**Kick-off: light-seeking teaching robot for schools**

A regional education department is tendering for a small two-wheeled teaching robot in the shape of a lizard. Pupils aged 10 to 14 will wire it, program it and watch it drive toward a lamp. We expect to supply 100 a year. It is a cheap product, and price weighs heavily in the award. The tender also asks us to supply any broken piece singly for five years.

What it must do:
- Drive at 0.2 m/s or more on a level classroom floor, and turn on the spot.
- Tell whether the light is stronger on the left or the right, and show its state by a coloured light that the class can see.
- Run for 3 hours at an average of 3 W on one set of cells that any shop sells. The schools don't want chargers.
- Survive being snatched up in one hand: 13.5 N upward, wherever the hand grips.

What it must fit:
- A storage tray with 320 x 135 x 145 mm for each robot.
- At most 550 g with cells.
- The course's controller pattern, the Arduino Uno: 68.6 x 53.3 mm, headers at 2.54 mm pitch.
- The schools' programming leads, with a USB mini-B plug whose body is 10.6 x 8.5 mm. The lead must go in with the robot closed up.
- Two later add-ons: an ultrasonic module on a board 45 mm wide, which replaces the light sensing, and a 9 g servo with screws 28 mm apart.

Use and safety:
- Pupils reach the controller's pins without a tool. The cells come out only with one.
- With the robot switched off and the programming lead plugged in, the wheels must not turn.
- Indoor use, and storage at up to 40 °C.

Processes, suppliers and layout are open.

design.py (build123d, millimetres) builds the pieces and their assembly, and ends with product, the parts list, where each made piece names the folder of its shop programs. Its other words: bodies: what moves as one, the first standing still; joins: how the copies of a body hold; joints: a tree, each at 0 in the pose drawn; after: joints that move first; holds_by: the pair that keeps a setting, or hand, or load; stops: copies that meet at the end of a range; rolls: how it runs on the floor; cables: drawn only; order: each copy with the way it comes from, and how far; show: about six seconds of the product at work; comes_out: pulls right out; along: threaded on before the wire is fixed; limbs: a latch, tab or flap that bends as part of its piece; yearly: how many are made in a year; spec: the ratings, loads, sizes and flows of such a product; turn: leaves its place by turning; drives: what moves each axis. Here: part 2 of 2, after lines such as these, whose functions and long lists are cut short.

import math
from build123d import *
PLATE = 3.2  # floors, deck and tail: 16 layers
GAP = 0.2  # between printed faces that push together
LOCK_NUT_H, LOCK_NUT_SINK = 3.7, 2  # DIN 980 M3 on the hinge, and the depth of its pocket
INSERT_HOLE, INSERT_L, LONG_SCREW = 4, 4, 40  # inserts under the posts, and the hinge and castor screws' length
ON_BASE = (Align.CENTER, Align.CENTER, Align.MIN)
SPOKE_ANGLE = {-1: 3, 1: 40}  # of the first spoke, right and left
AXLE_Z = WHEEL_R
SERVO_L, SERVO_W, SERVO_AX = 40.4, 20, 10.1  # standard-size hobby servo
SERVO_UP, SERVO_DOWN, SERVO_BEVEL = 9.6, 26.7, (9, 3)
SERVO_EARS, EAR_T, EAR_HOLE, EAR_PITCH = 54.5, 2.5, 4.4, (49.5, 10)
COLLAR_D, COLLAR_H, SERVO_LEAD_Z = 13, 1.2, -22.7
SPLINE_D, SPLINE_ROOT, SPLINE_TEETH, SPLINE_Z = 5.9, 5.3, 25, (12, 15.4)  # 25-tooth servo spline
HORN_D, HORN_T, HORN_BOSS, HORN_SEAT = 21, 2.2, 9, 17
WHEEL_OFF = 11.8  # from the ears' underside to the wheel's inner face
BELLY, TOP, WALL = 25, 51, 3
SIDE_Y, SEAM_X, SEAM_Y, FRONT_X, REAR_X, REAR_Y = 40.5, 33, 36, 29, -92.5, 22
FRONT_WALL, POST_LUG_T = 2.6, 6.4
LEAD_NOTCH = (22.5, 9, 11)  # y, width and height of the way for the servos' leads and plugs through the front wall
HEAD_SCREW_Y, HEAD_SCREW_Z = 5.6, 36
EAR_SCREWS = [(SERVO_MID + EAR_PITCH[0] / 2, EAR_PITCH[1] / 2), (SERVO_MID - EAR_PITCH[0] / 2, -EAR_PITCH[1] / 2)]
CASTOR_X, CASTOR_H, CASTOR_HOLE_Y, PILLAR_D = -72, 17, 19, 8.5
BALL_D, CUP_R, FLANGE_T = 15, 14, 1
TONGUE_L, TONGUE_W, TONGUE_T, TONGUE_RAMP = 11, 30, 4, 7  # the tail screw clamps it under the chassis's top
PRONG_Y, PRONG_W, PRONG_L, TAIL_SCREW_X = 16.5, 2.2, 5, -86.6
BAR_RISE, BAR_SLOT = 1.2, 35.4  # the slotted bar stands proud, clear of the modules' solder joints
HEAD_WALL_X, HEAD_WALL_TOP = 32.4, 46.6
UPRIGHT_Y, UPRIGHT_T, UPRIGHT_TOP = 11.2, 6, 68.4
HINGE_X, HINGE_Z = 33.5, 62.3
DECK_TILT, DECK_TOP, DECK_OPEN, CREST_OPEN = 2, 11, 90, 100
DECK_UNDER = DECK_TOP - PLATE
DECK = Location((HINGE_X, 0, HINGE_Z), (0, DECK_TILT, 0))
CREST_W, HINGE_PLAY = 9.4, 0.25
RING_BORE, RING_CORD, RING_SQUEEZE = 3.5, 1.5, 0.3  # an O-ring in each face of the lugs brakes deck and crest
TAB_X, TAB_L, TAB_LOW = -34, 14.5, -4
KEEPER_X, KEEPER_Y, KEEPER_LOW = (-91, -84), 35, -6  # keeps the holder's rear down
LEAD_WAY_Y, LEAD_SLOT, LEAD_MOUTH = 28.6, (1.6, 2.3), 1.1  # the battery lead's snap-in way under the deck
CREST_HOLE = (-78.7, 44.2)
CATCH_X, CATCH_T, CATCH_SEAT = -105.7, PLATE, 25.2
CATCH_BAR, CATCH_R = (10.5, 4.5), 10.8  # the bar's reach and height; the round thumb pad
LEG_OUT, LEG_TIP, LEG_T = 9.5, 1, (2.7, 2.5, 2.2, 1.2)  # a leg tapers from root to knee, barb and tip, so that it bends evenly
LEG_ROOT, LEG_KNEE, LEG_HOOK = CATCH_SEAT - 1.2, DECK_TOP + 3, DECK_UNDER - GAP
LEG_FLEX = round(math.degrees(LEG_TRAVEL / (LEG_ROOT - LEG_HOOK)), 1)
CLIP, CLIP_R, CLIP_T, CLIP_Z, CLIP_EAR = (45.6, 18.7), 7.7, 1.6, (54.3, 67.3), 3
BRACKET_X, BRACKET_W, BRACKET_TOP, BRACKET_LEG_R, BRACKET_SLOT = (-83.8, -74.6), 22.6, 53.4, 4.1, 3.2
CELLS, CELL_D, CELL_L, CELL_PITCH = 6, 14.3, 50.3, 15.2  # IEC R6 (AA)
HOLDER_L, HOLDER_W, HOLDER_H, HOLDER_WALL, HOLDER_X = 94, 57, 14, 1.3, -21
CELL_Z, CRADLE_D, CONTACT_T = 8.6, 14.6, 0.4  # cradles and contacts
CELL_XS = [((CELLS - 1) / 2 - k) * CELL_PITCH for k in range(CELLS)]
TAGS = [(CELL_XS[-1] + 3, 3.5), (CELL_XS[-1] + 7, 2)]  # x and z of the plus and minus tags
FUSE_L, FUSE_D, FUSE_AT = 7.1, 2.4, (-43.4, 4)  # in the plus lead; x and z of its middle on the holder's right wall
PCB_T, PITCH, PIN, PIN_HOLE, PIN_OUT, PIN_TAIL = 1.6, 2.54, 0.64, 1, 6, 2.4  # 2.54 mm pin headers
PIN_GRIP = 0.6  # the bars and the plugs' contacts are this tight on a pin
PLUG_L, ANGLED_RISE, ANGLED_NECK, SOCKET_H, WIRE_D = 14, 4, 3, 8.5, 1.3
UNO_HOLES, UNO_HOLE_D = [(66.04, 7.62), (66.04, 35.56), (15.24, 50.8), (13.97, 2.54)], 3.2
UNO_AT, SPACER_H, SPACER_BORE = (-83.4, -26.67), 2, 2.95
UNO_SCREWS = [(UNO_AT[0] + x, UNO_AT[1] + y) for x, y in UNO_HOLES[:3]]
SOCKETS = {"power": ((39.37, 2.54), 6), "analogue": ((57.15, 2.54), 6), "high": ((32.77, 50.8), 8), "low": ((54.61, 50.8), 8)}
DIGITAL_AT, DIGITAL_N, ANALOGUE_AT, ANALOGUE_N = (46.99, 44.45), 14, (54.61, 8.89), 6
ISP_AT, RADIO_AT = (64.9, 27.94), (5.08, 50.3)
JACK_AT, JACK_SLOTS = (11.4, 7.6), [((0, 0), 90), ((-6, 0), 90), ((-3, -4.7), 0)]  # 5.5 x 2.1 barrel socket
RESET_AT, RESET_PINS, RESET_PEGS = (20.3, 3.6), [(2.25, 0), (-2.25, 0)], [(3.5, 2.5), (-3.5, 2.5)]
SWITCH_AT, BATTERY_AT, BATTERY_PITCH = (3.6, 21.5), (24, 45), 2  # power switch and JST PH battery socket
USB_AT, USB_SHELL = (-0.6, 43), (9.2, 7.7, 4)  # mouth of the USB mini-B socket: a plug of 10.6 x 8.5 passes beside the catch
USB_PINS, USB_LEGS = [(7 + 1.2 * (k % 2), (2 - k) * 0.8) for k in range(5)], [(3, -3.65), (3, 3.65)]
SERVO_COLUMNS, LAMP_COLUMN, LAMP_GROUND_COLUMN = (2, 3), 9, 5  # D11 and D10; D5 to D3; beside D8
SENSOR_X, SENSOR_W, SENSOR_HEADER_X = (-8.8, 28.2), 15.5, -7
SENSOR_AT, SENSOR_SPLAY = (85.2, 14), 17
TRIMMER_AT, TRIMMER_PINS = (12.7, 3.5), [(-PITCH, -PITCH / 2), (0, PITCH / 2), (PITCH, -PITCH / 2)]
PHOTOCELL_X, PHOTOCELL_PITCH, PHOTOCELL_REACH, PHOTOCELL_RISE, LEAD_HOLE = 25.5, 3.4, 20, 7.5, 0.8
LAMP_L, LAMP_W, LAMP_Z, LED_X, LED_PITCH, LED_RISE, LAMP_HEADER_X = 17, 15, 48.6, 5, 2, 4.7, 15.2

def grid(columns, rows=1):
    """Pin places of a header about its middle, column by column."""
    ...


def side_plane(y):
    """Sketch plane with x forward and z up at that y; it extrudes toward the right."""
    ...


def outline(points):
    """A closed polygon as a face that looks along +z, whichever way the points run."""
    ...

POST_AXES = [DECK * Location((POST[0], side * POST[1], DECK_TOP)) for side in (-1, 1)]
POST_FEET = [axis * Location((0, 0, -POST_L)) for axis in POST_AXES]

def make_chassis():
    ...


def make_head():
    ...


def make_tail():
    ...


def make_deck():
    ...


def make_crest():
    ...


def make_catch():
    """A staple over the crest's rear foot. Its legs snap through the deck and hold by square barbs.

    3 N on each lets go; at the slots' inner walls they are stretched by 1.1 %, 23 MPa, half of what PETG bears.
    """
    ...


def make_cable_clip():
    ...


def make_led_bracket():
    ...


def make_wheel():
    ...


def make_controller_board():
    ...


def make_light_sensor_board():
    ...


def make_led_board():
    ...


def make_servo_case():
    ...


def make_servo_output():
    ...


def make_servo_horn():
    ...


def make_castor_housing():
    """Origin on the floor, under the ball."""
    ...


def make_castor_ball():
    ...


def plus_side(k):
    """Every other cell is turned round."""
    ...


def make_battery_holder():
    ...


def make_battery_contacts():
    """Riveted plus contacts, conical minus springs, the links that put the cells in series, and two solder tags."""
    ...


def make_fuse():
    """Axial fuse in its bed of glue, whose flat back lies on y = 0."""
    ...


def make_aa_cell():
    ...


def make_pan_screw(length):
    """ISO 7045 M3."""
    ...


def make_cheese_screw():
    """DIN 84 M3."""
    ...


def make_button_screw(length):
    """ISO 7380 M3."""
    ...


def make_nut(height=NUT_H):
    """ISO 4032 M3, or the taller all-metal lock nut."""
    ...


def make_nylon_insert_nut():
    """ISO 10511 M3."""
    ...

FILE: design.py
def make_insert():
    with BuildPart() as insert:
        with BuildSketch():
            Circle(INSERT_HOLE / 2)
            Circle(1.5, mode=Mode.SUBTRACT)
        extrude(amount=-INSERT_L)
    return insert.part


def make_spacer():
    with BuildPart() as spacer:
        with BuildSketch():
            Circle(3)
            Circle(SPACER_BORE / 2, mode=Mode.SUBTRACT)
        extrude(amount=SPACER_H)
    return spacer.part


def make_friction_ring():
    with BuildPart() as ring:
        Torus((RING_BORE + RING_CORD) / 2, RING_CORD / 2)
    return ring.part


# ================================================================ bought: parts on the boards, seated on z = 0
def make_header_pins(columns, rows):
    with BuildPart() as pins:
        with Locations(*[(x, y, -PIN_TAIL) for x, y in grid(columns, rows)]):
            Box(PIN, PIN, PIN_TAIL + PITCH + PIN_OUT, align=ON_BASE)
    return pins.part


def make_header_bar(columns, rows=1):
    with BuildPart() as bar:
        with BuildSketch():
            Rectangle(columns * PITCH, rows * PITCH)
            with Locations(*grid(columns, rows)):
                Rectangle(PIN_GRIP, PIN_GRIP, mode=Mode.SUBTRACT)
            if columns > 1:  # where the strip snaps
                with GridLocations(PITCH, rows * PITCH, columns - 1, 2):
                    Rectangle(0.5, 0.5, rotation=45, mode=Mode.SUBTRACT)
        extrude(amount=PITCH)
    return bar.part


def make_angled_pin():
    """It rises from the board and points to +x."""
    low, high, tip = ANGLED_RISE - PIN / 2, ANGLED_RISE + PIN / 2, ANGLED_NECK + PIN_OUT
    with BuildPart() as pin:
        with BuildSketch(Plane.XZ) as side:
            add(outline([(-PIN / 2, -PIN_TAIL), (PIN / 2, -PIN_TAIL), (PIN / 2, low), (tip, low), (tip, high), (-PIN / 2, high)]))
            fillet([v for v in side.vertices() if v.X < 0 < v.Y], 1)
        extrude(amount=PIN / 2, both=True)
    return pin.part


def make_socket_strip(count):
    with BuildPart() as strip:
        Box(count * PITCH + 0.4, PITCH, SOCKET_H, align=ON_BASE)
        with Locations(*[(x, y, SOCKET_H - PIN_OUT) for x, y in grid(count)]):
            Box(1, 1, PIN_OUT, align=ON_BASE, mode=Mode.SUBTRACT)
        with Locations(*[(x, y, -PIN_TAIL) for x, y in grid(count)]):
            Box(PIN, PIN, PIN_TAIL, align=ON_BASE)
    return strip.part


def make_plug(ways):
    """Crimp housing for 2.54 mm pins; its mouth is on z = 0 and its ways lie along y."""
    with BuildPart() as plug:
        Box(PITCH - 0.04, ways * PITCH - 0.04, PLUG_L, align=ON_BASE)
        with Locations(*grid(1, ways)):
            Box(PIN_GRIP, PIN_GRIP, PIN_OUT + 0.5, align=ON_BASE, mode=Mode.SUBTRACT)
            with Locations((0, 0, PLUG_L - 3)):
                Box(1.7, 1.7, 3, align=ON_BASE, mode=Mode.SUBTRACT)
            with Locations((-PITCH / 2, 0, 4)):  # windows of the contacts' latches
                Box(0.8, 1.4, 2.5, align=ON_BASE, mode=Mode.SUBTRACT)
    return plug.part


def make_barrel_socket():
    front, axis = -13.7, 6.5
    with BuildPart() as socket:
        with BuildSketch(Plane.YZ.offset(front)):
            with Locations((0, axis / 2)):
                Rectangle(9, axis)
            with Locations((0, axis)):
                Circle(4.1)
        extrude(amount=13.4)
        with Locations((front + 1.75, 0)):
            Box(3.5, 9, 11, align=ON_BASE)
        with BuildSketch(Plane.YZ.offset(front)):
            with Locations((0, axis)):
                Circle(3.2)
        extrude(amount=10, mode=Mode.SUBTRACT)
        add(make_barrel_contacts(), mode=Mode.SUBTRACT)
    return socket.part


def make_barrel_contacts():
    with BuildPart() as contacts:
        for (at, angle), top in zip(JACK_SLOTS, (6.5, 2, 4.5)):
            with Locations((*at, -PIN_TAIL)):
                Box(2.4, 0.6, top + PIN_TAIL, rotation=(0, 0, angle), align=ON_BASE)
        with Locations(Location((0.6, 0, 6.5), (0, -90, 0))):
            Cylinder(1, 12.5, align=ON_BASE)
            Cylinder(1.9, 0.9, align=ON_BASE)
    return contacts.part


def make_usb_socket():
    """USB mini-B, its mouth on x = 0."""
    length, width, height = USB_SHELL
    mouth = [(3.45, height - 0.45), (3.45, 2), (2.9, 1.4), (2.9, 0.45)]
    with BuildPart() as socket:
        with BuildSketch(Plane.YZ):
            with Locations((0, height / 2)):
                RectangleRounded(width, height, 0.5)
        extrude(amount=length)
        with BuildSketch(Plane.YZ):
            add(outline(mouth + [(-y, z) for y, z in reversed(mouth)]))
            with Locations((0, 2.2)):
                Rectangle(5, 1, mode=Mode.SUBTRACT)
        extrude(amount=5.8, mode=Mode.SUBTRACT)
        for places, size in ((USB_PINS, (0.25, 0.4)), (USB_LEGS, (0.8, 0.4))):
            with Locations(*[(x, y, -PIN_TAIL) for x, y in places]):
                Box(*size, PIN_TAIL + 0.5, align=ON_BASE)
    return socket.part


def make_reset_switch():
    """Angled 6 x 6 tactile switch in its steel bracket; the button looks to -y."""
    with BuildPart() as switch:
        with Locations((0, -0.7, 0)):
            Box(7.4, 3.4, 7.4, align=ON_BASE)
        with Locations(*[(x, 1.5, 0) for x, _ in RESET_PEGS]):
            Box(0.4, 3.2, 5, align=ON_BASE)
        with Locations(*[(x, y, -PIN_TAIL) for x, y in RESET_PINS + RESET_PEGS]):
            Box(0.4, 0.8, PIN_TAIL, align=ON_BASE)
        add(make_reset_button(), mode=Mode.SUBTRACT)
    return switch.part


def make_reset_button():
    with BuildPart() as button:
        with BuildSketch(side_plane(-1.5)):
            with Locations((0, 4)):
                Rectangle(5.8, 5.8)
        extrude(amount=0.5)
        with BuildSketch(side_plane(-2)):
            with Locations((0, 4)):
                Circle(1.75)
        extrude(amount=1.9)
        with BuildSketch(side_plane(-2)):
            with Locations((0, 4)):
                with GridLocations(4.6, 4.6, 2, 2):
                    Circle(0.55)
        extrude(amount=0.7)
    return button.part


def make_slide_switch():
    with BuildPart() as switch:
        Box(4, 8.6, 3.6, align=ON_BASE)
        with Locations((0, 1, 3.6)):
            Box(1.5, 2, 2.5, align=ON_BASE)
        with Locations(*[(x, y, -PIN_TAIL) for x, y in grid(1, 3)]):
            Box(PIN, PIN, PIN_TAIL, align=ON_BASE)
    return switch.part


def make_battery_socket():
    with BuildPart() as socket:
        Box(5.9, 4.5, 6, align=ON_BASE)
        with Locations((0, 0, 1.5)):
            Box(4.9, 3.3, 4.5, align=ON_BASE, mode=Mode.SUBTRACT)
            with Locations((0, 2)):  # keyway
                Box(1.2, 1, 4.5, align=ON_BASE, mode=Mode.SUBTRACT)
        with Locations(*[(side * BATTERY_PITCH / 2, 0, -PIN_TAIL) for side in (-1, 1)]):
            Box(0.5, 0.5, PIN_TAIL + 5, align=ON_BASE)
    return socket.part


def make_battery_plug():
    with BuildPart() as plug:
        with Locations((0, 0, 1.5)):
            Box(4.94, 3.34, 4.5, align=ON_BASE)
            with Locations((0, 1.9)):
                Box(1.1, 0.6, 4.5, align=ON_BASE)
        with Locations((0, 0, 6)):
            Box(5.8, 4.4, 1.6, align=ON_BASE)
        with Locations(*[(side * BATTERY_PITCH / 2, 0) for side in (-1, 1)]):
            Box(0.46, 0.46, 5.2, align=ON_BASE, mode=Mode.SUBTRACT)
            with Locations((0, 0, 5.6)):
                Box(1.5, 1.5, 2, align=ON_BASE, mode=Mode.SUBTRACT)
    return plug.part


def make_trimmer():
    with BuildPart() as trimmer:
        Box(7, 6.8, 5.2, align=ON_BASE)
        with Locations((0, 0, 5.2)):
            Hole(1.6, 1.5)
        with Locations(*[(x, y, -PIN_TAIL) for x, y in TRIMMER_PINS]):
            Cylinder(0.3, PIN_TAIL, align=ON_BASE)
    return trimmer.part


def make_trimmer_rotor():
    with BuildPart() as rotor:
        with Locations((0, 0, 3.7)):
            Cylinder(1.55, 1.5, align=ON_BASE)
        with Locations((0, 0, 4.4)):
            for angle in (0, 90):
                Box(2.4, 0.5, 1, rotation=(0, 0, angle), align=ON_BASE, mode=Mode.SUBTRACT)
    return rotor.part


def make_photocell():
    with BuildPart() as cell:
        with BuildSketch(Plane.YZ.offset(PHOTOCELL_REACH)):
            with Locations((0, PHOTOCELL_RISE)):
                Circle(2.7)
                Rectangle(6, 4.7, mode=Mode.INTERSECT)
        extrude(amount=2)
    return cell.part


def make_photocell_leads():
    with BuildPart() as leads:
        for side in (-1, 1):
            y = side * PHOTOCELL_PITCH / 2
            with BuildLine() as path:
                FilletPolyline((0, y, -PIN_TAIL), (0, y, 2.2), (PHOTOCELL_REACH - 4, y, PHOTOCELL_RISE), (PHOTOCELL_REACH, y, PHOTOCELL_RISE), radius=1.5)
            with BuildSketch(Plane.XY.offset(-PIN_TAIL)):
                with Locations((0, y)):
                    Circle(0.3)
            sweep(path=path.line)
    return leads.part


def make_led():
    """5 mm lamp without its four leads."""
    with BuildPart() as led:
        with Locations((0, 0, LED_RISE)):
            Cylinder(2.5, 8.6, align=ON_BASE)
            fillet(led.edges().sort_by(Axis.Z)[-1], 2.4)
            Cylinder(2.9, 1, align=ON_BASE)
    return led.part


def make_led_leads():
    with BuildPart() as leads:
        with BuildSketch(Plane.YZ):
            for k in range(4):
                foot, top = (k - 1.5) * LED_PITCH, (k - 1.5) * PITCH / 2
                line = [(foot, -PIN_TAIL), (foot, 0.5), (top, LED_RISE)]
                add(outline([(y - 0.25, z) for y, z in line] + [(y + 0.25, z) for y, z in reversed(line)]))
        extrude(amount=0.25, both=True)
    return leads.part


# ================================================================ places
SIDES = (-1, 1)  # right, left
UP, DOWN, FORWARD, BACK = (0, 0, 0), (180, 0, 0), (0, 90, 0), (0, -90, 0)  # turns that point a piece's z that way
OUTWARD = {-1: (90, 0, 0), 1: (-90, 0, 0)}
SERVOS = [Location((0, side * SIDE_Y, AXLE_Z), OUTWARD[side]) for side in SIDES]
HUBS = [servo * Location((0, 0, 0), (0, 0, SPOKE_ANGLE[side])) for side, servo in zip(SIDES, SERVOS)]
EARS = [servo * Location((x, y, 0), (0, 0, 30)) for servo in SERVOS for x, y in EAR_SCREWS]
RING_YS = [UPRIGHT_Y - (RING_CORD - RING_SQUEEZE) / 2, CREST_W / 2 + (RING_CORD - RING_SQUEEZE) / 2]  # against the upright, and against the crest
HOLDER = Location((HOLDER_X, 0, TOP))
UNO = DECK * Location((*UNO_AT, DECK_TOP + SPACER_H))
SENSORS = [Location((SENSOR_AT[0], side * SENSOR_AT[1], BELLY + PLATE + BAR_RISE), (0, 0, side * SENSOR_SPLAY)) for side in SIDES]
LAMP = DECK * Location((BRACKET_X[1] - BRACKET_SLOT, 0, LAMP_Z))


def on(board, at, turn=0):
    """The seat of a part on a board's top."""
    return board * Location((*at, PCB_T), (0, 0, turn))


def column(rows_at, count, k, row=0):
    """Where a plug sits on a block of three pin rows."""
    return on(UNO, rows_at) * Location((grid(count)[k][0], row * PITCH, PITCH))


SENSOR_HEADERS = [on(sensor, (SENSOR_HEADER_X, 0), 180) for sensor in SENSORS]
LAMP_HEADER = on(LAMP, (LAMP_HEADER_X, 0))
ANGLED_PLUGS = [header * Location((ANGLED_NECK, 0, ANGLED_RISE), FORWARD) for header in SENSOR_HEADERS + [LAMP_HEADER]]
SERVO_PLUGS = [column(DIGITAL_AT, DIGITAL_N, k) for k in SERVO_COLUMNS]
SENSOR_PLUGS = [column(ANALOGUE_AT, ANALOGUE_N, k) for k in (5, 4)]
LAMP_PLUG = column(DIGITAL_AT, DIGITAL_N, LAMP_COLUMN, -1) * Location((0, 0, 0), (0, 0, 90))
LAMP_GROUND_PLUG = column(DIGITAL_AT, DIGITAL_N, LAMP_GROUND_COLUMN, 1)

if __name__ == "__main__":
    wheel, nut, servo_nut, plug_3 = make_wheel(), make_nut(), make_nylon_insert_nut(), make_plug(3)
    case, output, horn, cell = make_servo_case(), make_servo_output(), make_servo_horn(), make_aa_cell()
    pan_6, pan_25, pan_30, cheese_40 = make_pan_screw(6), make_pan_screw(25), make_pan_screw(30), make_cheese_screw()
    button_10, button_14, ring = make_button_screw(10), make_button_screw(14), make_friction_ring()
    insert, spacer, sensor_board = make_insert(), make_spacer(), make_light_sensor_board()
    socket_6, socket_8, plug_4 = make_socket_strip(6), make_socket_strip(8), make_plug(4)
    digital_bar, analogue_bar = make_header_bar(DIGITAL_N), make_header_bar(ANALOGUE_N)
    six_pins, six_bar, angled_pin, angled_bar = make_header_pins(2, 3), make_header_bar(2, 3), make_angled_pin(), make_header_bar(1, 4)
    trimmer, rotor, photocell, photocell_leads = make_trimmer(), make_trimmer_rotor(), make_photocell(), make_photocell_leads()
    six_places = [on(UNO, ISP_AT), on(UNO, RADIO_AT, 90)]
    cell_end = HOLDER_W / 2 - HOLDER_WALL - CONTACT_T - CELL_L
    hinge_side = UPRIGHT_Y + UPRIGHT_T

    assembly = Compound(children=[
        Location() * make_chassis(),  # Chassis-1
        Location() * make_head(),  # Head-1
        Location((0, 0, TOP - PLATE)) * make_tail(),  # Tail-1
        Location() * make_cable_clip(),  # Cable clip-1
        DECK * make_deck(),  # Deck-1
        DECK * make_crest(),  # Crest-1
        DECK * make_catch(),  # Catch-1
        DECK * make_led_bracket(),  # LED bracket-1
        *[hub * Location((0, 0, WHEEL_OFF)) * wheel for hub in HUBS],  # Wheel
        *[servo * case for servo in SERVOS],  # Servo case
        *[hub * output for hub in HUBS],  # Servo output
        *[hub * horn for hub in HUBS],  # Servo horn
        *[hub * Location((0, 0, HORN_SEAT)) * pan_6 for hub in HUBS],  # Horn screw
        *[ear * Location((0, 0, EAR_T)) * button_10 for ear in EARS],  # Servo screw
        *[ear * Location((0, 0, -WALL), DOWN) * servo_nut for ear in EARS],  # Servo nut
        *[Location((HEAD_WALL_X, side * HEAD_SCREW_Y, HEAD_SCREW_Z), FORWARD) * button_10 for side in SIDES],  # Head screw
        *[Location((FRONT_X - FRONT_WALL, side * HEAD_SCREW_Y, HEAD_SCREW_Z), BACK) * nut for side in SIDES],  # Head nut
        Location((TAIL_SCREW_X, 0, TOP)) * button_10,  # Tail screw-1
        Location((TAIL_SCREW_X, 0, TOP - PLATE - TONGUE_T), DOWN) * nut,  # Tail nut-1
        Location((CASTOR_X, 0, 0)) * make_castor_housing(),  # Castor housing-1
        Location((CASTOR_X, 0, 0)) * make_castor_ball(),  # Castor ball-1
        *[Location((CASTOR_X, side * CASTOR_HOLE_Y, TOP)) * cheese_40 for side in SIDES],  # Castor screw
        *[Location((CASTOR_X, side * CASTOR_HOLE_Y, CASTOR_H - FLANGE_T), DOWN) * nut for side in SIDES],  # Castor nut
        Location((HINGE_X, hinge_side + CLIP_EAR, HINGE_Z), OUTWARD[1]) * cheese_40,  # Hinge screw-1
        Location((HINGE_X, LOCK_NUT_SINK - hinge_side, HINGE_Z), OUTWARD[-1]) * Location((0, 0, 0), (0, 0, 30)) * make_nut(LOCK_NUT_H),  # Hinge nut-1
        *[DECK * Location((0, side * y, 0), OUTWARD[side]) * ring for side in SIDES for y in RING_YS],  # Friction ring
        *[foot * insert for foot in POST_FEET],  # Post insert
        *[axis * pan_30 for axis in POST_AXES],  # Post screw
        DECK * Location((CREST_HOLE[0], BRACKET_W / 2, CREST_HOLE[1]), OUTWARD[1]) * pan_25,  # Bracket screw-1
        DECK * Location((CREST_HOLE[0], -BRACKET_W / 2, CREST_HOLE[1]), OUTWARD[-1]) * nut,  # Bracket nut-1
        HOLDER * make_battery_holder(),  # Battery holder-1
        HOLDER * make_battery_contacts(),  # Battery contacts-1
        HOLDER * Location((FUSE_AT[0], -HOLDER_W / 2, FUSE_AT[1])) * make_fuse(),  # Fuse-1
        *[HOLDER * Location((x, plus_side(k) * cell_end, CELL_Z), OUTWARD[plus_side(k)]) * cell for k, x in enumerate(CELL_XS)],  # AA cell
        UNO * make_controller_board(),  # Controller board-1
        *[DECK * Location((*at, DECK_TOP)) * spacer for at in UNO_SCREWS],  # Board spacer
        *[DECK * Location((*at, DECK_UNDER), DOWN) * button_14 for at in UNO_SCREWS],  # Board screw
        *[on(UNO, at, 30) * nut for at in UNO_HOLES[:3]],  # Board nut
        *[on(UNO, SOCKETS[name][0]) * socket_6 for name in ("power", "analogue")],  # Socket strip 6
        *[on(UNO, SOCKETS[name][0]) * socket_8 for name in ("high", "low")],  # Socket strip 8
        on(UNO, DIGITAL_AT) * make_header_pins(DIGITAL_N, 3),  # Digital header pins-1
        on(UNO, DIGITAL_AT) * Location((0, -PITCH, 0)) * digital_bar,  # Digital signal bar-1
        on(UNO, DIGITAL_AT) * digital_bar,  # Digital plus bar-1
        on(UNO, DIGITAL_AT) * Location((0, PITCH, 0)) * digital_bar,  # Digital ground bar-1
        on(UNO, ANALOGUE_AT) * make_header_pins(ANALOGUE_N, 3),  # Analogue header pins-1
        on(UNO, ANALOGUE_AT) * Location((0, PITCH, 0)) * analogue_bar,  # Analogue signal bar-1
        on(UNO, ANALOGUE_AT) * analogue_bar,  # Analogue plus bar-1
        on(UNO, ANALOGUE_AT) * Location((0, -PITCH, 0)) * analogue_bar,  # Analogue ground bar-1
        *[place * six_pins for place in six_places],  # Six-way header pins
        *[place * six_bar for place in six_places],  # Six-way header bar
        on(UNO, JACK_AT) * make_barrel_socket(),  # Barrel socket-1
        on(UNO, JACK_AT) * make_barrel_contacts(),  # Barrel contacts-1
        on(UNO, USB_AT) * make_usb_socket(),  # USB socket-1
        on(UNO, RESET_AT) * make_reset_switch(),  # Reset switch-1
        on(UNO, RESET_AT) * make_reset_button(),  # Reset button-1
        on(UNO, SWITCH_AT) * make_slide_switch(),  # Power switch-1
        on(UNO, BATTERY_AT) * make_battery_socket(),  # Battery socket-1
        on(UNO, BATTERY_AT) * make_battery_plug(),  # Battery plug-1
        *[sensor * sensor_board for sensor in SENSORS],  # Light sensor board
        *[on(sensor, (0, 0)) * button_14 for sensor in SENSORS],  # Sensor screw
        *[Location((SENSOR_AT[0], side * SENSOR_AT[1], BELLY), DOWN) * nut for side in SIDES],  # Sensor nut
        *[on(sensor, TRIMMER_AT) * trimmer for sensor in SENSORS],  # Trimmer
        *[on(sensor, TRIMMER_AT) * rotor for sensor in SENSORS],  # Trimmer rotor
        *[on(sensor, (PHOTOCELL_X, 0)) * photocell for sensor in SENSORS],  # Photocell
        *[on(sensor, (PHOTOCELL_X, 0)) * photocell_leads for sensor in SENSORS],  # Photocell leads
        LAMP * make_led_board(),  # LED board-1
        on(LAMP, (LED_X, 0)) * make_led(),  # RGB LED-1
        on(LAMP, (LED_X, 0)) * make_led_leads(),  # LED leads-1
        *[header * Location(at) * angled_pin for header in SENSOR_HEADERS + [LAMP_HEADER] for at in grid(1, 4)],  # Angled header pin
        *[header * angled_bar for header in SENSOR_HEADERS + [LAMP_HEADER]],  # Angled header bar
        *[place * plug_4 for place in ANGLED_PLUGS],  # Module plug
        *[place * plug_3 for place in SERVO_PLUGS + SENSOR_PLUGS + [LAMP_PLUG]],  # Lead plug
        LAMP_GROUND_PLUG * make_plug(1),  # Ground plug-1
    ])


# ================================================================ wiring
def xyz(vector):
    return [round(v, 3) for v in vector]


def point(place, x=0, y=0, z=0):
    return xyz((place * Location((x, y, z))).position)


def way(place, x=0, y=0, z=1):
    return xyz((place * Location((x, y, z))).position - place.position)


def mouth(body, plug, slot, leaving):
    """A wire's end in a crimp housing, and the point where it has left the housing straight."""
    ends = [[body, point(plug, 0, slot * PITCH, z), way(plug, z=leaving)] for z in (PLUG_L - 2.5, PLUG_L + 1)]
    return ends[::leaving]


def lead(colours, starts, run, ends, across=(0, 1, 0)):
    """Wires side by side along one run of (body, point, direction), each with a start and an end of its own."""
    wires = []
    for k, (colour, start, end) in enumerate(zip(colours, starts, ends)):
        step = (k - (len(colours) - 1) / 2) * (WIRE_D + 0.05)
        middle = [[body, xyz(Vector(at) + Vector(other[0] if other else across) * step), xyz(Vector(heading).normalized())] for body, at, heading, *other in run]
        wires.append({"d": WIRE_D, "finish": f"{colour} plastic", "through": start + middle + end})
    return wires


def clip_run(dx, dy, rising=True):
    """Straight through the cable clip, at that offset from its middle."""
    heading = (0, 0, 1 if rising else -1)
    return [("frame", (CLIP[0] + dx, CLIP[1] + dy, z), heading) for z in (CLIP_Z[0] - 1, CLIP_Z[1] + 1)][::heading[2]]


def servo_start(side):
    return [[["frame", [SERVO_AX + 2, side * (SIDE_Y + SERVO_LEAD_Z), AXLE_Z + k * WIRE_D], [1, 0, 0]]] for k in (-1, 0, 1)]


def under_deck(x, z, heading, across):
    """A point of the battery lead on the deck's left side, given in the deck's frame."""
    return "deck", point(DECK, x, LEAD_WAY_Y, z), way(DECK, *heading), way(DECK, *across)


SERVO_COLOURS, X_WAY, Z_WAY = ("white", "#b02028", "black"), (1, 0, 0), (0, 0, 1)
# These wires lie in the front half of the clip, or just in front of it for the left servo, ahead of the open deck; above it they swing with the deck or the crest.
RIGHT_SERVO_RUN = [
    ("frame", (18.5, -10, 35), (0, 1, -0.2), Z_WAY), ("frame", (19, 13, 31.2), (0.1, 1, 0), Z_WAY), ("frame", (27.5, LEAD_NOTCH[0] - 1, 31.2), (1, 0, 0), Z_WAY),
    ("frame", (34, 21.5, 31.4), (1, 0, 0.1), (0, 0.7, 0.7)), ("frame", (44, 19, 42), (0.3, -0.1, 1)), *clip_run(0.2, 0),
    ("frame", (46.8, 12.6, 75), (0.1, -1, 0), (-1, 0, 0)), ("frame", (47.5, 7, 68), (0, 0, -1), (-1, 0, 0)),
    ("frame", (47, 7, 49), (0, 0, -1), (-0.9, 0.4, 0)), ("frame", (50, 12.2, 40.5), (0.55, 0.85, 0), (-0.85, 0.55, 0)),
    ("frame", (52, 18, 46.5), (-0.2, 0.25, 1), (-0.5, 0.85, 0)),
    *clip_run(4.4, 0), ("deck", (22, 20, 105), (-1, 0, 0.5)), ("deck", (-4, 18, 108), (-1, 0, -0.3))]
LEFT_SERVO_RUN = [
    ("frame", (20, 21.5, 33), (1, 0.6, -0.5), Z_WAY), ("frame", (27.5, LEAD_NOTCH[0] + 1, 31.2), (1, 0, 0), Z_WAY), ("frame", (42, 24, 31.4), (1, 0, 0), Z_WAY),
    ("frame", (57, 24, 40), (0.3, 0, 1)), ("frame", (56, 22, 58), (-0.1, 0, 1)),
    ("deck", (27, 25, 101), (-1, 0, 0.6)), ("deck", (-2, 20, 105), (-1, -0.2, -0.3))]
RIGHT_SENSOR_RUN = [
    ("frame", (52, 6, 37), (-0.6, 0.7, 0.3), (0.7, 0.7, 0)), ("frame", (47.2, 17, 47), (0, 0.4, 1)), *clip_run(1.6, 0),
    ("crest", (21, 8, 115), (-1, -0.3, 0.9), (0.5, 0.7, 0.5)), ("crest", (6, -1, 123), (-0.5, -1, 0), (-1, 0, 0)),
    ("deck", (8, -14, 111), (0.25, -0.4, -1), (-0.7, -0.7, 0))]
LEFT_SENSOR_RUN = [
    ("frame", (53, 8, 37), (-0.8, 0.5, 0.4), (0.5, 0.8, 0)), ("frame", (48.6, 17, 47), (0, 0.3, 1)), *clip_run(3, 0),
    ("crest", (12, 11, 117), (-1, -0.25, 0.7), (0.3, 0.9, 0.3)), ("crest", (-8, -1, 124.5), (-0.3, -1, 0), (-1, 0, 0)),
    ("deck", (2, -14, 112), (0.7, -0.35, -1), (-0.7, -0.7, 0))]
LAMP_RUN = [
    ("crest", (4, 4, 117.5), (1, 0.5, -0.2)), ("crest", (22, 10, 106), (1, 0.15, -1)),
    *[(*p, X_WAY) for p in clip_run(1.4, -3.2, False) + [("frame", (46, 14.3, 43), (0, 0, -1)), ("frame", (46, 19.8, 37.5), (0, 1, 0)),
                                                         ("frame", (46, 25.3, 43), Z_WAY)] + clip_run(1.4, 3.2)],
    ("deck", (18, 19, 102), (-1, -0.1, 0.4))]
BATTERY_Y, BATTERY_Z = HOLDER_W / 2 + 1.5, TOP + WIRE_D + 0.1

BATTERY_RUN = [  # round the holder's rear, along its left side to the hinge's axis and back under the deck, so that the deck opens with the plug in
    ("frame", (-75, -27, 53.5), (-1, 0.7, 0.1), (0.5, 0.5, -0.7)), ("frame", (-82.5, -12, 61), (-0.1, 1, 0.9), X_WAY),
    ("frame", (-79.5, 2, 70.5), (0.3, 1, 0.2), X_WAY), ("frame", (-73, 21, 66), (0.2, 1, -0.9), X_WAY), ("frame", (-67, BATTERY_Y + 0.5, 55), (1, 0.2, -0.6), (0.5, 0, 0.85)),
    ("frame", (-55, BATTERY_Y, BATTERY_Z), X_WAY, Z_WAY), ("frame", (20, BATTERY_Y, BATTERY_Z), X_WAY, Z_WAY), ("frame", (HINGE_X, BATTERY_Y, HINGE_Z), Z_WAY, (-1, 0, 0)),
    *[under_deck(x, DECK_UNDER - WIRE_D - 0.1, (-1, 0, 0), (0, 0, -1)) for x in (TAB_X + TAB_L + 5, KEEPER_X[0] - 2)],
    under_deck(-99, 12, Z_WAY, (-1, 0, 0)), under_deck(-91, 18, (1, 0, 0.1), Z_WAY),
    ("deck", (-44, 27.4, 86.5), (1, -0.2, 0.5), (-0.4, 0, 0.9)), ("deck", (-31.5, 20.5, 93), (1, -0.6, 0), Z_WAY)]

PLUS_TAG, FUSE_IN, FUSE_OUT, MINUS_TAG = [
    ["frame", point(HOLDER, x, -HOLDER_W / 2 - 0.75, z), [-1, 0, 0]]
    for x, z in (TAGS[0], (FUSE_AT[0] + FUSE_L / 2, TAGS[0][1]), (FUSE_AT[0] - FUSE_L / 2, TAGS[0][1]), TAGS[1])]

CABLES = [
    *lead(SERVO_COLOURS, servo_start(-1), RIGHT_SERVO_RUN, [mouth("deck", SERVO_PLUGS[0], k, -1) for k in (-1, 0, 1)]),
    *lead(SERVO_COLOURS, servo_start(1), LEFT_SERVO_RUN, [mouth("deck", SERVO_PLUGS[1], k, -1) for k in (-1, 0, 1)]),
    *lead(("white", "grey", "#6b4a8c"), [mouth("frame", ANGLED_PLUGS[0], k, 1) for k in (1.5, 0.5, -0.5)], RIGHT_SENSOR_RUN, [mouth("deck", SENSOR_PLUGS[0], k, -1) for k in (1, 0, -1)]),
    *lead(("#6b4a8c", "#1c4fa0", "#0f8f78"), [mouth("frame", ANGLED_PLUGS[1], k, 1) for k in (1.5, 0.5, -0.5)], LEFT_SENSOR_RUN, [mouth("deck", SENSOR_PLUGS[1], k, -1) for k in (1, 0, -1)]),
    *lead(("#c8302c", "#e0a818", "#6e4a38", "black"), [mouth("crest", ANGLED_PLUGS[2], k, 1) for k in (-1.5, -0.5, 0.5, 1.5)], LAMP_RUN,
          [mouth("deck", LAMP_PLUG, k, -1) for k in (-1, 0, 1)] + [mouth("deck", LAMP_GROUND_PLUG, 0, -1)]),
    *lead(("#c8302c",), [[PLUS_TAG]], [], [[FUSE_IN]]),
    *lead(("#c8302c", "black"), [[FUSE_OUT], [MINUS_TAG, ["frame", [-62, -29.4, 53], [-0.999, -0.05, 0]]]], BATTERY_RUN,  # the minus wire passes under the fuse
          [[["deck", point(on(UNO, BATTERY_AT), side * BATTERY_PITCH / 2, 0, z), way(UNO, z=-1)] for z in (8, 6.2)] for side in SIDES])]


# ================================================================ the product
def copies(name, count):
    return [f"{name}-{k + 1}" for k in range(count)]


def printed(folder, colour, material="PLA"):
    return {"folder": folder, "material": material, "finish": f"{colour} plastic"}


def bought(name, material, finish, grams, **more):
    return {"bought": name, "material": material, "finish": finish, "grams": grams, **more}


def put(names, heading, travel):
    return {"put": [names] if isinstance(names, str) else names, "from": list(heading), "travel": travel}


YELLOW, BLUE = "#ecd018", "#0c78c4"
SERVO = "hobby servo standard 44 g, turns on and on, 4.8 to 6 V, 0.34 N m and 62 rpm on 5 V, 1 A at stall"
CASTOR = "ball castor 15, pressed cup, flange with 2 holes 38 apart"
BATTERY = "battery holder 6 x AA, ABS, 94 x 57 x 14, 400 mm leads, 9 V 2.5 Ah with alkaline cells"
DIGITAL, ANALOGUE = "pin header 3x14, 2.54 mm pitch, straight", "pin header 3x6, 2.54 mm pitch, straight"
SIX_WAY, ANGLED = "pin header, 2 rows of 3 at 2.54 mm, short tails", "pin header, 4 ways at 2.54 mm, bent above its bar, short tails"
JACK, RESET = "DC-005 barrel socket for a 5.5 x 2.1 plug, short tails, 24 V 2.5 A", "tactile switch 6 x 6, angled, through-hole, 1.6 N"
TRIMMER, PHOTOCELL, LED = "trimmer potentiometer 3362P 10k", "photocell (light sensor) GL5528, 5 mm", "RGB LED 5 mm, clear, common cathode, 20 mA"
NORMAL, ALONG = way(DECK), way(DECK, 1, 0, 0)
UNDER = way(DECK, z=-1)
DIGITAL_PARTS = ["Digital header pins-1", "Digital signal bar-1", "Digital plus bar-1", "Digital ground bar-1"]
ANALOGUE_PARTS = ["Analogue header pins-1", "Analogue signal bar-1", "Analogue plus bar-1", "Analogue ground bar-1"]
CONTROLLER_UNITS = [DIGITAL_PARTS, ANALOGUE_PARTS, *[[name] for name in copies("Socket strip 6", 2) + copies("Socket strip 8", 2)],
                    *[[f"Six-way header pins-{k}", f"Six-way header bar-{k}"] for k in (1, 2)], ["Barrel contacts-1", "Barrel socket-1"],
                    ["USB socket-1"], ["Reset switch-1", "Reset button-1"], ["Power switch-1"], ["Battery socket-1"]]
ANGLED_PINS = {k: copies("Angled header pin", 12)[4 * k - 4:4 * k] for k in (1, 2, 3)}
SENSOR_UNITS = {k: [[*ANGLED_PINS[k], f"Angled header bar-{k}"], [f"Trimmer-{k}", f"Trimmer rotor-{k}"], [f"Photocell leads-{k}", f"Photocell-{k}"]] for k in (1, 2)}
LAMP_UNITS = [[*ANGLED_PINS[3], "Angled header bar-3"], ["LED leads-1", "RGB LED-1"]]
PLUGGED = [*[(f"Module plug-{k}", pin) for k in ANGLED_PINS for pin in ANGLED_PINS[k]], *[(f"Lead plug-{k}", "Digital header pins-1") for k in (1, 2, 5)],
           *[(f"Lead plug-{k}", "Analogue header pins-1") for k in (3, 4)], ("Ground plug-1", "Digital header pins-1"), ("Battery plug-1", "Battery socket-1")]
HAND = {1: "right", 2: "left"}
RELEASED = {"right leg": LEG_FLEX, "left leg": LEG_FLEX}
UNSCREWED = 32 / 0.5 * 360  # a post screw is out after 32 mm

product = {
    "name": "A printed two-wheeled teaching robot",
    "yearly": 100,
    "pieces": {
        "Chassis": printed("chassis", YELLOW), "Head": printed("head", YELLOW), "Deck": printed("deck", YELLOW),
        "Catch": printed("catch", YELLOW, "PETG"), "Cable clip": printed("cable_clip", YELLOW),
        "Crest": printed("crest", BLUE), "LED bracket": printed("led_bracket", BLUE), "Tail": printed("tail", BLUE), "Wheel": printed("wheel", BLUE),
        # The boards' black is their solder mask
        "Controller board": {"folder": "controller_board", "material": "FR4", "finish": "black plastic"},
        "Light sensor board": {"folder": "light_sensor_board", "material": "FR4", "finish": "black plastic"},
        "LED board": {"folder": "led_board", "material": "FR4", "finish": "black plastic"},
        "Servo case": bought(SERVO, "PA6-GF30", "black plastic", 41),
        "Servo output": bought(SERVO, "brass", "brass", 3, threads=[{"male": False, "d": 3, "pitch": 0.5, "from": [0, 0, SPLINE_Z[1]], "to": [0, 0, SPLINE_Z[1] - 6.5]}]),
        "Servo horn": bought("round servo horn 21 mm, 25-tooth spline", "PA6", "black plastic", 1.1),
        "Horn screw": {"bought": "ISO7045 M3x6", "finish": "blackened steel"},
        "Castor housing": bought(CASTOR, "zinc steel", "zinc steel", 22), "Castor ball": bought(CASTOR, "bearing steel", "chrome", 13.8),
        "Battery holder": bought(BATTERY, "ABS", "black plastic", 16),
        "Battery contacts": bought(BATTERY, "spring steel, brass plated", "brass", 4, flexible=True),
        "Fuse": bought("axial fuse 7.1 x 2.4, 2.5 A, fast, 125 V", "epoxy", "white plastic", 0.1),
        "AA cell": {"bought": "CELL AA", "finish": "#55701e paint", "grams": 23},
        **{name: {"bought": "ISO7380 M3x10", "finish": "zinc steel"} for name in ("Servo screw", "Head screw", "Tail screw")},
        **{name: {"bought": "ISO7380 M3x14", "finish": "zinc steel"} for name in ("Sensor screw", "Board screw")},
        **{name: bought("slotted cheese head screw DIN 84 M3x40", "steel", "zinc steel", 2.2, threads=[{"male": True, "d": 3, "pitch": 0.5, "from": [0, 0, 0], "to": [0, 0, -LONG_SCREW]}])
           for name in ("Castor screw", "Hinge screw")},
        "Post screw": {"bought": "ISO7045 M3x30"}, "Bracket screw": {"bought": "ISO7045 M3x25"},
        **{f"{name} nut": {"bought": "ISO4032 M3"} for name in ("Head", "Tail", "Castor", "Bracket", "Board", "Sensor")},
        "Servo nut": {"bought": "ISO10511 M3"},
        "Hinge nut": bought("all-metal lock nut DIN 980 M3", "steel", "zinc steel", 0.55, threads=[{"male": False, "d": 3, "pitch": 0.5, "from": [0, 0, 0], "to": [0, 0, LOCK_NUT_H]}]),
        "Post insert": {"bought": "INSERT M3x4"},
        "Friction ring": {"bought": f"ORING {RING_BORE}x{RING_CORD}", "material": "rubber NBR", "finish": "black rubber"},
        "Board spacer": bought("screw-retaining spacer for M3, 2 long, outside 6, nylon, pushes on", "PA6", "black plastic", 0.05),
        "Socket strip 6": bought("shield socket strip, 6 ways at 2.54 mm, short tails", "PBT", "black plastic", 0.5),
        "Socket strip 8": bought("shield socket strip, 8 ways at 2.54 mm, short tails", "PBT", "black plastic", 0.7),
        "Digital header pins": bought(DIGITAL, "brass", "nickel", 1.6), "Analogue header pins": bought(ANALOGUE, "brass", "nickel", 0.7),
        **{f"{name} {row} bar": bought(unit, "PBT", f"{colour} plastic", grams) for name, unit, grams in (("Digital", DIGITAL, 0.3), ("Analogue", ANALOGUE, 0.12))
           for row, colour in (("signal", "yellow"), ("plus", "red"), ("ground", "black"))},
        "Six-way header pins": bought(SIX_WAY, "brass", "nickel", 0.24), "Six-way header bar": bought(SIX_WAY, "PBT", "black plastic", 0.12),
        "Angled header pin": bought(ANGLED, "brass", "nickel", 0.05), "Angled header bar": bought(ANGLED, "PBT", "black plastic", 0.08),
        "Barrel socket": bought(JACK, "PBT", "black plastic", 1.2), "Barrel contacts": bought(JACK, "brass", "nickel", 0.4),
        "USB socket": bought("USB mini-B socket, angled, through-hole, 1 A", "brass", "nickel", 0.8),
        "Reset switch": bought(RESET, "steel", "nickel", 0.4), "Reset button": bought(RESET, "PA6", "black plastic", 0.05),
        "Power switch": bought("slide switch SPDT, 8.6 x 4, 30 V 0.3 A", "PA6", "black plastic", 0.4),
        "Battery socket": bought("JST PH socket, 2 ways, 2 A", "PA6", "black plastic", 0.1),
        "Battery plug": bought("JST PH plug, 2 ways, keyed, 2 A", "PA6", "black plastic", 0.1),
        "Trimmer": bought(TRIMMER, "PBT", "#1458b0 plastic", 0.45), "Trimmer rotor": bought(TRIMMER, "PA6", "white plastic", 0.02),
        "Photocell": bought(PHOTOCELL, "ceramic", "#c89878 paint", 0.15), "Photocell leads": bought(PHOTOCELL, "copper", "tin", 0.12),
        "RGB LED": bought(LED, "epoxy", "clear", 0.2), "LED leads": bought(LED, "copper", "tin", 0.06),
        "Module plug": bought("crimp plug 1x4, 2.54 mm pitch, 3 A", "PBT", "black plastic", 0.5),
        "Lead plug": bought("crimp plug 1x3, 2.54 mm pitch, 3 A", "PBT", "black plastic", 0.4),
        "Ground plug": bought("crimp plug 1x1, 2.54 mm pitch, 3 A", "PBT", "black plastic", 0.13)},
    "bodies": {
        "frame": ["Chassis-1"],
        **{f"{HAND[k]} wheel": [f"Wheel-{k}", f"Servo horn-{k}", f"Servo output-{k}", f"Horn screw-{k}"] for k in HAND},
        "castor ball": ["Castor ball-1"],
        "deck": ["Deck-1", *copies("Friction ring", 4), "Controller board-1", *copies("Board spacer", 3), *copies("Board screw", 3), *copies("Board nut", 3),
                 *[name for unit in CONTROLLER_UNITS for name in unit], *copies("Lead plug", 5), "Ground plug-1", "Battery plug-1"],
        "crest": ["Crest-1", "LED bracket-1", "Bracket screw-1", "Bracket nut-1", "LED board-1", *[name for unit in LAMP_UNITS for name in unit], "Module plug-3"],
        "catch": ["Catch-1"],
        **{f"{HAND[k]} post screw": [f"Post screw-{k}"] for k in HAND}},
    "joins": [
        *[[f"Servo horn-{k}", f"Wheel-{k}", "glue"] for k in HAND],  # the horn's ribs carry the torque, and epoxy keeps it in the hub
        *[[f"Post insert-{k}", "Chassis-1", "press"] for k in HAND],  # the inserts are knurled, and melted in with an iron
        *[[f"Board spacer-{k}", f"Board screw-{k}", "press"] for k in (1, 2, 3)],  # each keeps its screw in the deck until the nut is on
        ["LED board-1", "LED bracket-1", "glue"],
        ["Battery holder-1", "Chassis-1", "rests"],  # the shut deck and the castor screws' heads also keep it in
        ["Fuse-1", "Battery holder-1", "glue"],  # epoxy, which bonds to the holder's ABS
        *[[cell, "Battery holder-1", "snap"] for cell in copies("AA cell", CELLS)],
        *[[unit[0], "Controller board-1", "solder"] for unit in CONTROLLER_UNITS],
        *[[leg, f"Light sensor board-{k}", "solder"] for k in HAND for unit in SENSOR_UNITS[k] for leg in unit[:-1]],
        *[[leg, "LED board-1", "solder"] for unit in LAMP_UNITS for leg in unit[:-1]],
        *[[plug, pins, "press"] for plug, pins in PLUGGED]],  # spring contacts in the plugs grip the pins, and pull off by hand
    "joints": [
        *[{"name": f"{HAND[k]} wheel", "type": "hinge", "on": "frame", "moves": f"{HAND[k]} wheel", "at": point(SERVOS[k - 1], z=SERVO_UP), "axis": [0, 1, 0]} for k in HAND],
        {"name": "castor", "type": "ball", "on": "frame", "moves": "castor ball", "at": [CASTOR_X, 0, BALL_D / 2], "axis": [0, 1, 0]},
        # Two rings, pressed with about 30 N each, brake each hinge with 90 N mm; the deck's weight turns it with 40.
        {"name": "deck", "type": "hinge", "on": "frame", "moves": "deck", "at": point(DECK), "axis": [0, 1, 0], "range": [0, DECK_OPEN],
         "after": {f"{HAND[k]} post screw": UNSCREWED for k in HAND}, "holds_by": ["Friction ring-1", "Head-1"]},
        *[{"name": f"{HAND[k]} post screw", "type": "screw", "on": "frame", "moves": f"{HAND[k]} post screw", "at": point(POST_AXES[k - 1]), "axis": NORMAL,
           "pitch": 0.5, "range": [0, UNSCREWED], "comes_out": True} for k in HAND],
        {"name": "catch", "type": "slide", "on": "deck", "moves": "catch", "at": point(DECK, CATCH_X + CATCH_T / 2, 0, DECK_TOP), "axis": NORMAL,
         "range": [0, 45], "after": RELEASED, "comes_out": True},
        {"name": "crest", "type": "hinge", "on": "deck", "moves": "crest", "at": point(DECK), "axis": [0, 1, 0], "range": [0, CREST_OPEN],
         "after": {**RELEASED, "catch": 45}, "holds_by": ["Friction ring-2", "Crest-1"]}],
    "limbs": [{"name": f"{HAND[k]} leg", "of": "Catch-1", "at": point(DECK, CATCH_X + CATCH_T / 2, side * (CATCH_R - LEG_T[0] / 2), LEG_ROOT), "axis": way(DECK, -side, 0, 0), "range": [0, LEG_FLEX],
               "box": [[x, y, z] for x, y, z in zip((CATCH_X - 1, CATCH_X + CATCH_T + 1), sorted((side * (LEG_OUT - LEG_T[1] - GAP), side * (CATCH_R + 1))), (0, LEG_ROOT))]}
              for k, side in zip(HAND, SIDES)],
    "stops": [{"joint": "crest", "at": 0, "between": ["Crest-1", "Deck-1"]}, {"joint": "crest", "at": CREST_OPEN, "between": ["Crest-1", "Deck-1"]},
              {"joint": "deck", "at": 0, "between": ["Deck-1", "Chassis-1"]}, {"joint": "deck", "at": DECK_OPEN, "between": ["Deck-1", "Head-1"]}],
    # On 5 V each servo gives 0.34 N m at stall, a third of it in steady use, and 62 rpm unloaded.
    "drives": [{"joint": f"{HAND[k]} wheel", "by": [f"Servo case-{k}", f"Servo output-{k}"], "rated": 0.11, "peak": 0.34, "speed": 370} for k in HAND],
    "rolls": {"along": [1, 0, 0], "wheels": [["right wheel", "Wheel-1"], ["left wheel", "Wheel-2"], ["castor.turn", "Castor ball-1"]]},
    # Rails: battery, six AA cells, 9 V behind 1.2 ohm: 0.45 A running, 1.9 A at 6.3 V with both servos stalled; through a 2.5 A fuse at the holder and by the red and black lead to the
    #        controller's keyed socket, through a 2 A resettable fuse and a diode. Barrel socket, 7 to 12 V, through a 1.5 A resettable fuse and a diode.
    #        VIN, from either, through the transistor that the power switch turns on.
    #        Servo 5 V, 2 A, from VIN by the step-down converter to the digital pin rows. With tired cells it sags in a stall, and lets go at 5 V on VIN.
    #        Logic 5 V, 0.1 A, from VIN by a low-dropout regulator, which then still gives 4.7 V: processor, analogue pin rows and lamp; 3.3 V, 0.1 A, spare.
    #        USB, 5 V, through a 0.5 A resettable fuse and a diode to the logic rail only: with the switch off, the wheels have no supply.
    # Right servo (1 A at stall, driver inside): D11, servo 5 V, ground, by a white, red and black lead. Left servo: D10, likewise.
    # Right light sensor (12 mA): A5, logic 5 V, ground, by a white, grey and purple lead. Left light sensor: A4, by a purple, blue and green lead.
    # RGB LED (3 x 13 mA): D3, D4, D5 and ground, by a red, yellow, brown and black lead. The power switch is the stop; there is no brake, encoder or fan.
    "cables": CABLES,
    "order": [
        put("Chassis-1", (0, 0, 1), 60),
        put(copies("Post insert", 2), NORMAL, 10),
        put(copies("Head nut", 2), (-1, 0, 0), 6),
        put("Head-1", (1, 0, 0), 30),
        put(copies("Head screw", 2), (1, 0, 0), 15),
        *[step for k, side in zip(HAND, SIDES) for step in (
            put([f"Servo nut-{2 * k - 1}", f"Servo nut-{2 * k}"], (0, -side, 0), 6),
            put([f"Servo case-{k}", f"Servo output-{k}"], (0, 0, -1), 30),
            put([f"Servo screw-{2 * k - 1}", f"Servo screw-{2 * k}"], (0, side, 0), 15))],
        put("Tail-1", (-1, 0, 0), 15), put("Tail screw-1", (0, 0, 1), 15), put("Tail nut-1", (0, 0, -1), 30),
        put(["Castor housing-1", "Castor ball-1"], (0, 0, -1), 20), put(copies("Castor screw", 2), (0, 0, 1), 45), put(copies("Castor nut", 2), (0, 0, -1), 20),
        {"group": "battery", "steps": [put(["Battery holder-1", "Battery contacts-1"], (0, 0, 1), 20), put("Fuse-1", (0, -1, 0), 10), put(copies("AA cell", CELLS), (0, 0, 1), 20)]},
        put("@battery", (0, 0, 1), 25),
        {"group": "controller", "steps": [put("Controller board-1", NORMAL, 10), *[put(unit, NORMAL, 15) for unit in CONTROLLER_UNITS]]},
        {"group": "deck", "steps": [put("Deck-1", NORMAL, 10), put(["Friction ring-1", "Friction ring-4"], (0, -1, 0), 3), put(["Friction ring-2", "Friction ring-3"], (0, 1, 0), 3),
                                    *[step for k in (1, 2, 3) for step in (put(f"Board screw-{k}", UNDER, 15), put(f"Board spacer-{k}", NORMAL, 12))],
                                    put("@controller", NORMAL, 15), put(copies("Board nut", 3), NORMAL, 15)]},  # pliers hold the nuts, and the screws are turned from below
        put("@deck", (0, 0, 1), 30),
        {"group": "lamp module", "steps": [put("LED board-1", NORMAL, 10), *[put(unit, NORMAL, 10) for unit in LAMP_UNITS]]},
        {"group": "lamp", "steps": [put("LED bracket-1", NORMAL, 10), put("@lamp module", ALONG, 10)]},
        {"group": "crest", "steps": [put("Crest-1", NORMAL, 10), put("@lamp", NORMAL, 15), put("Bracket screw-1", (0, 1, 0), 30), put("Bracket nut-1", (0, -1, 0), 8)]},
        {"put": ["@crest"], "turn": {"at": point(DECK), "axis": [0, 1, 0], "angle": 5}, "path": [xyz(Vector(ALONG) * 3), xyz(Vector(NORMAL) * 40)]},
        put("Hinge nut-1", (0, -1, 0), 8), put("Cable clip-1", (0, 1, 0), 20), put("Hinge screw-1", (0, 1, 0), 45),
        put(copies("Post screw", 2), NORMAL, 35), put("Catch-1", NORMAL, 35),
        *[step for k, side in zip(HAND, SIDES) for step in (
            {"group": f"{HAND[k]} sensor", "steps": [put(f"Light sensor board-{k}", (0, 0, 1), 10), *[put(unit, (0, 0, 1), 10) for unit in SENSOR_UNITS[k]],
                                                     put(f"Module plug-{k}", way(ANGLED_PLUGS[k - 1]), 10)]},
            put(f"@{HAND[k]} sensor", (0, 0, 1), 30), put(f"Sensor screw-{k}", (0, 0, 1), 18), put(f"Sensor nut-{k}", (0, 0, -1), 12),
            {"group": f"{HAND[k]} wheel", "steps": [put(f"Wheel-{k}", (0, side, 0), 10), put(f"Servo horn-{k}", (0, side, 0), 10)]},
            put(f"@{HAND[k]} wheel", (0, side, 0), 15), put(f"Horn screw-{k}", (0, side, 0), 10))],
        put("Module plug-3", ALONG, 10),
        *[put(name, NORMAL, 10) for name in copies("Lead plug", 5) + ["Ground plug-1", "Battery plug-1"]]],
    "show": [
        {"light": True, "seconds": 0.5},
        {"move": {"roll": 280}, "seconds": 2},
        {"move": {"roll": 0}, "seconds": 2},
        {"move": RELEASED, "seconds": 0.3}, {"move": {"catch": 45}, "seconds": 0.5}, {"move": {"crest": 70}, "seconds": 1}],
    "spec": {"grams": 440, "size": [290, 120, 128], "volts": 9, "watts": 3, "run_hours": 3,
             "loads": [{"on": "Crest-1", "newtons": 13.5, "way": [0, 0, 1], "at": point(DECK, -50, 0, 41)}]}}
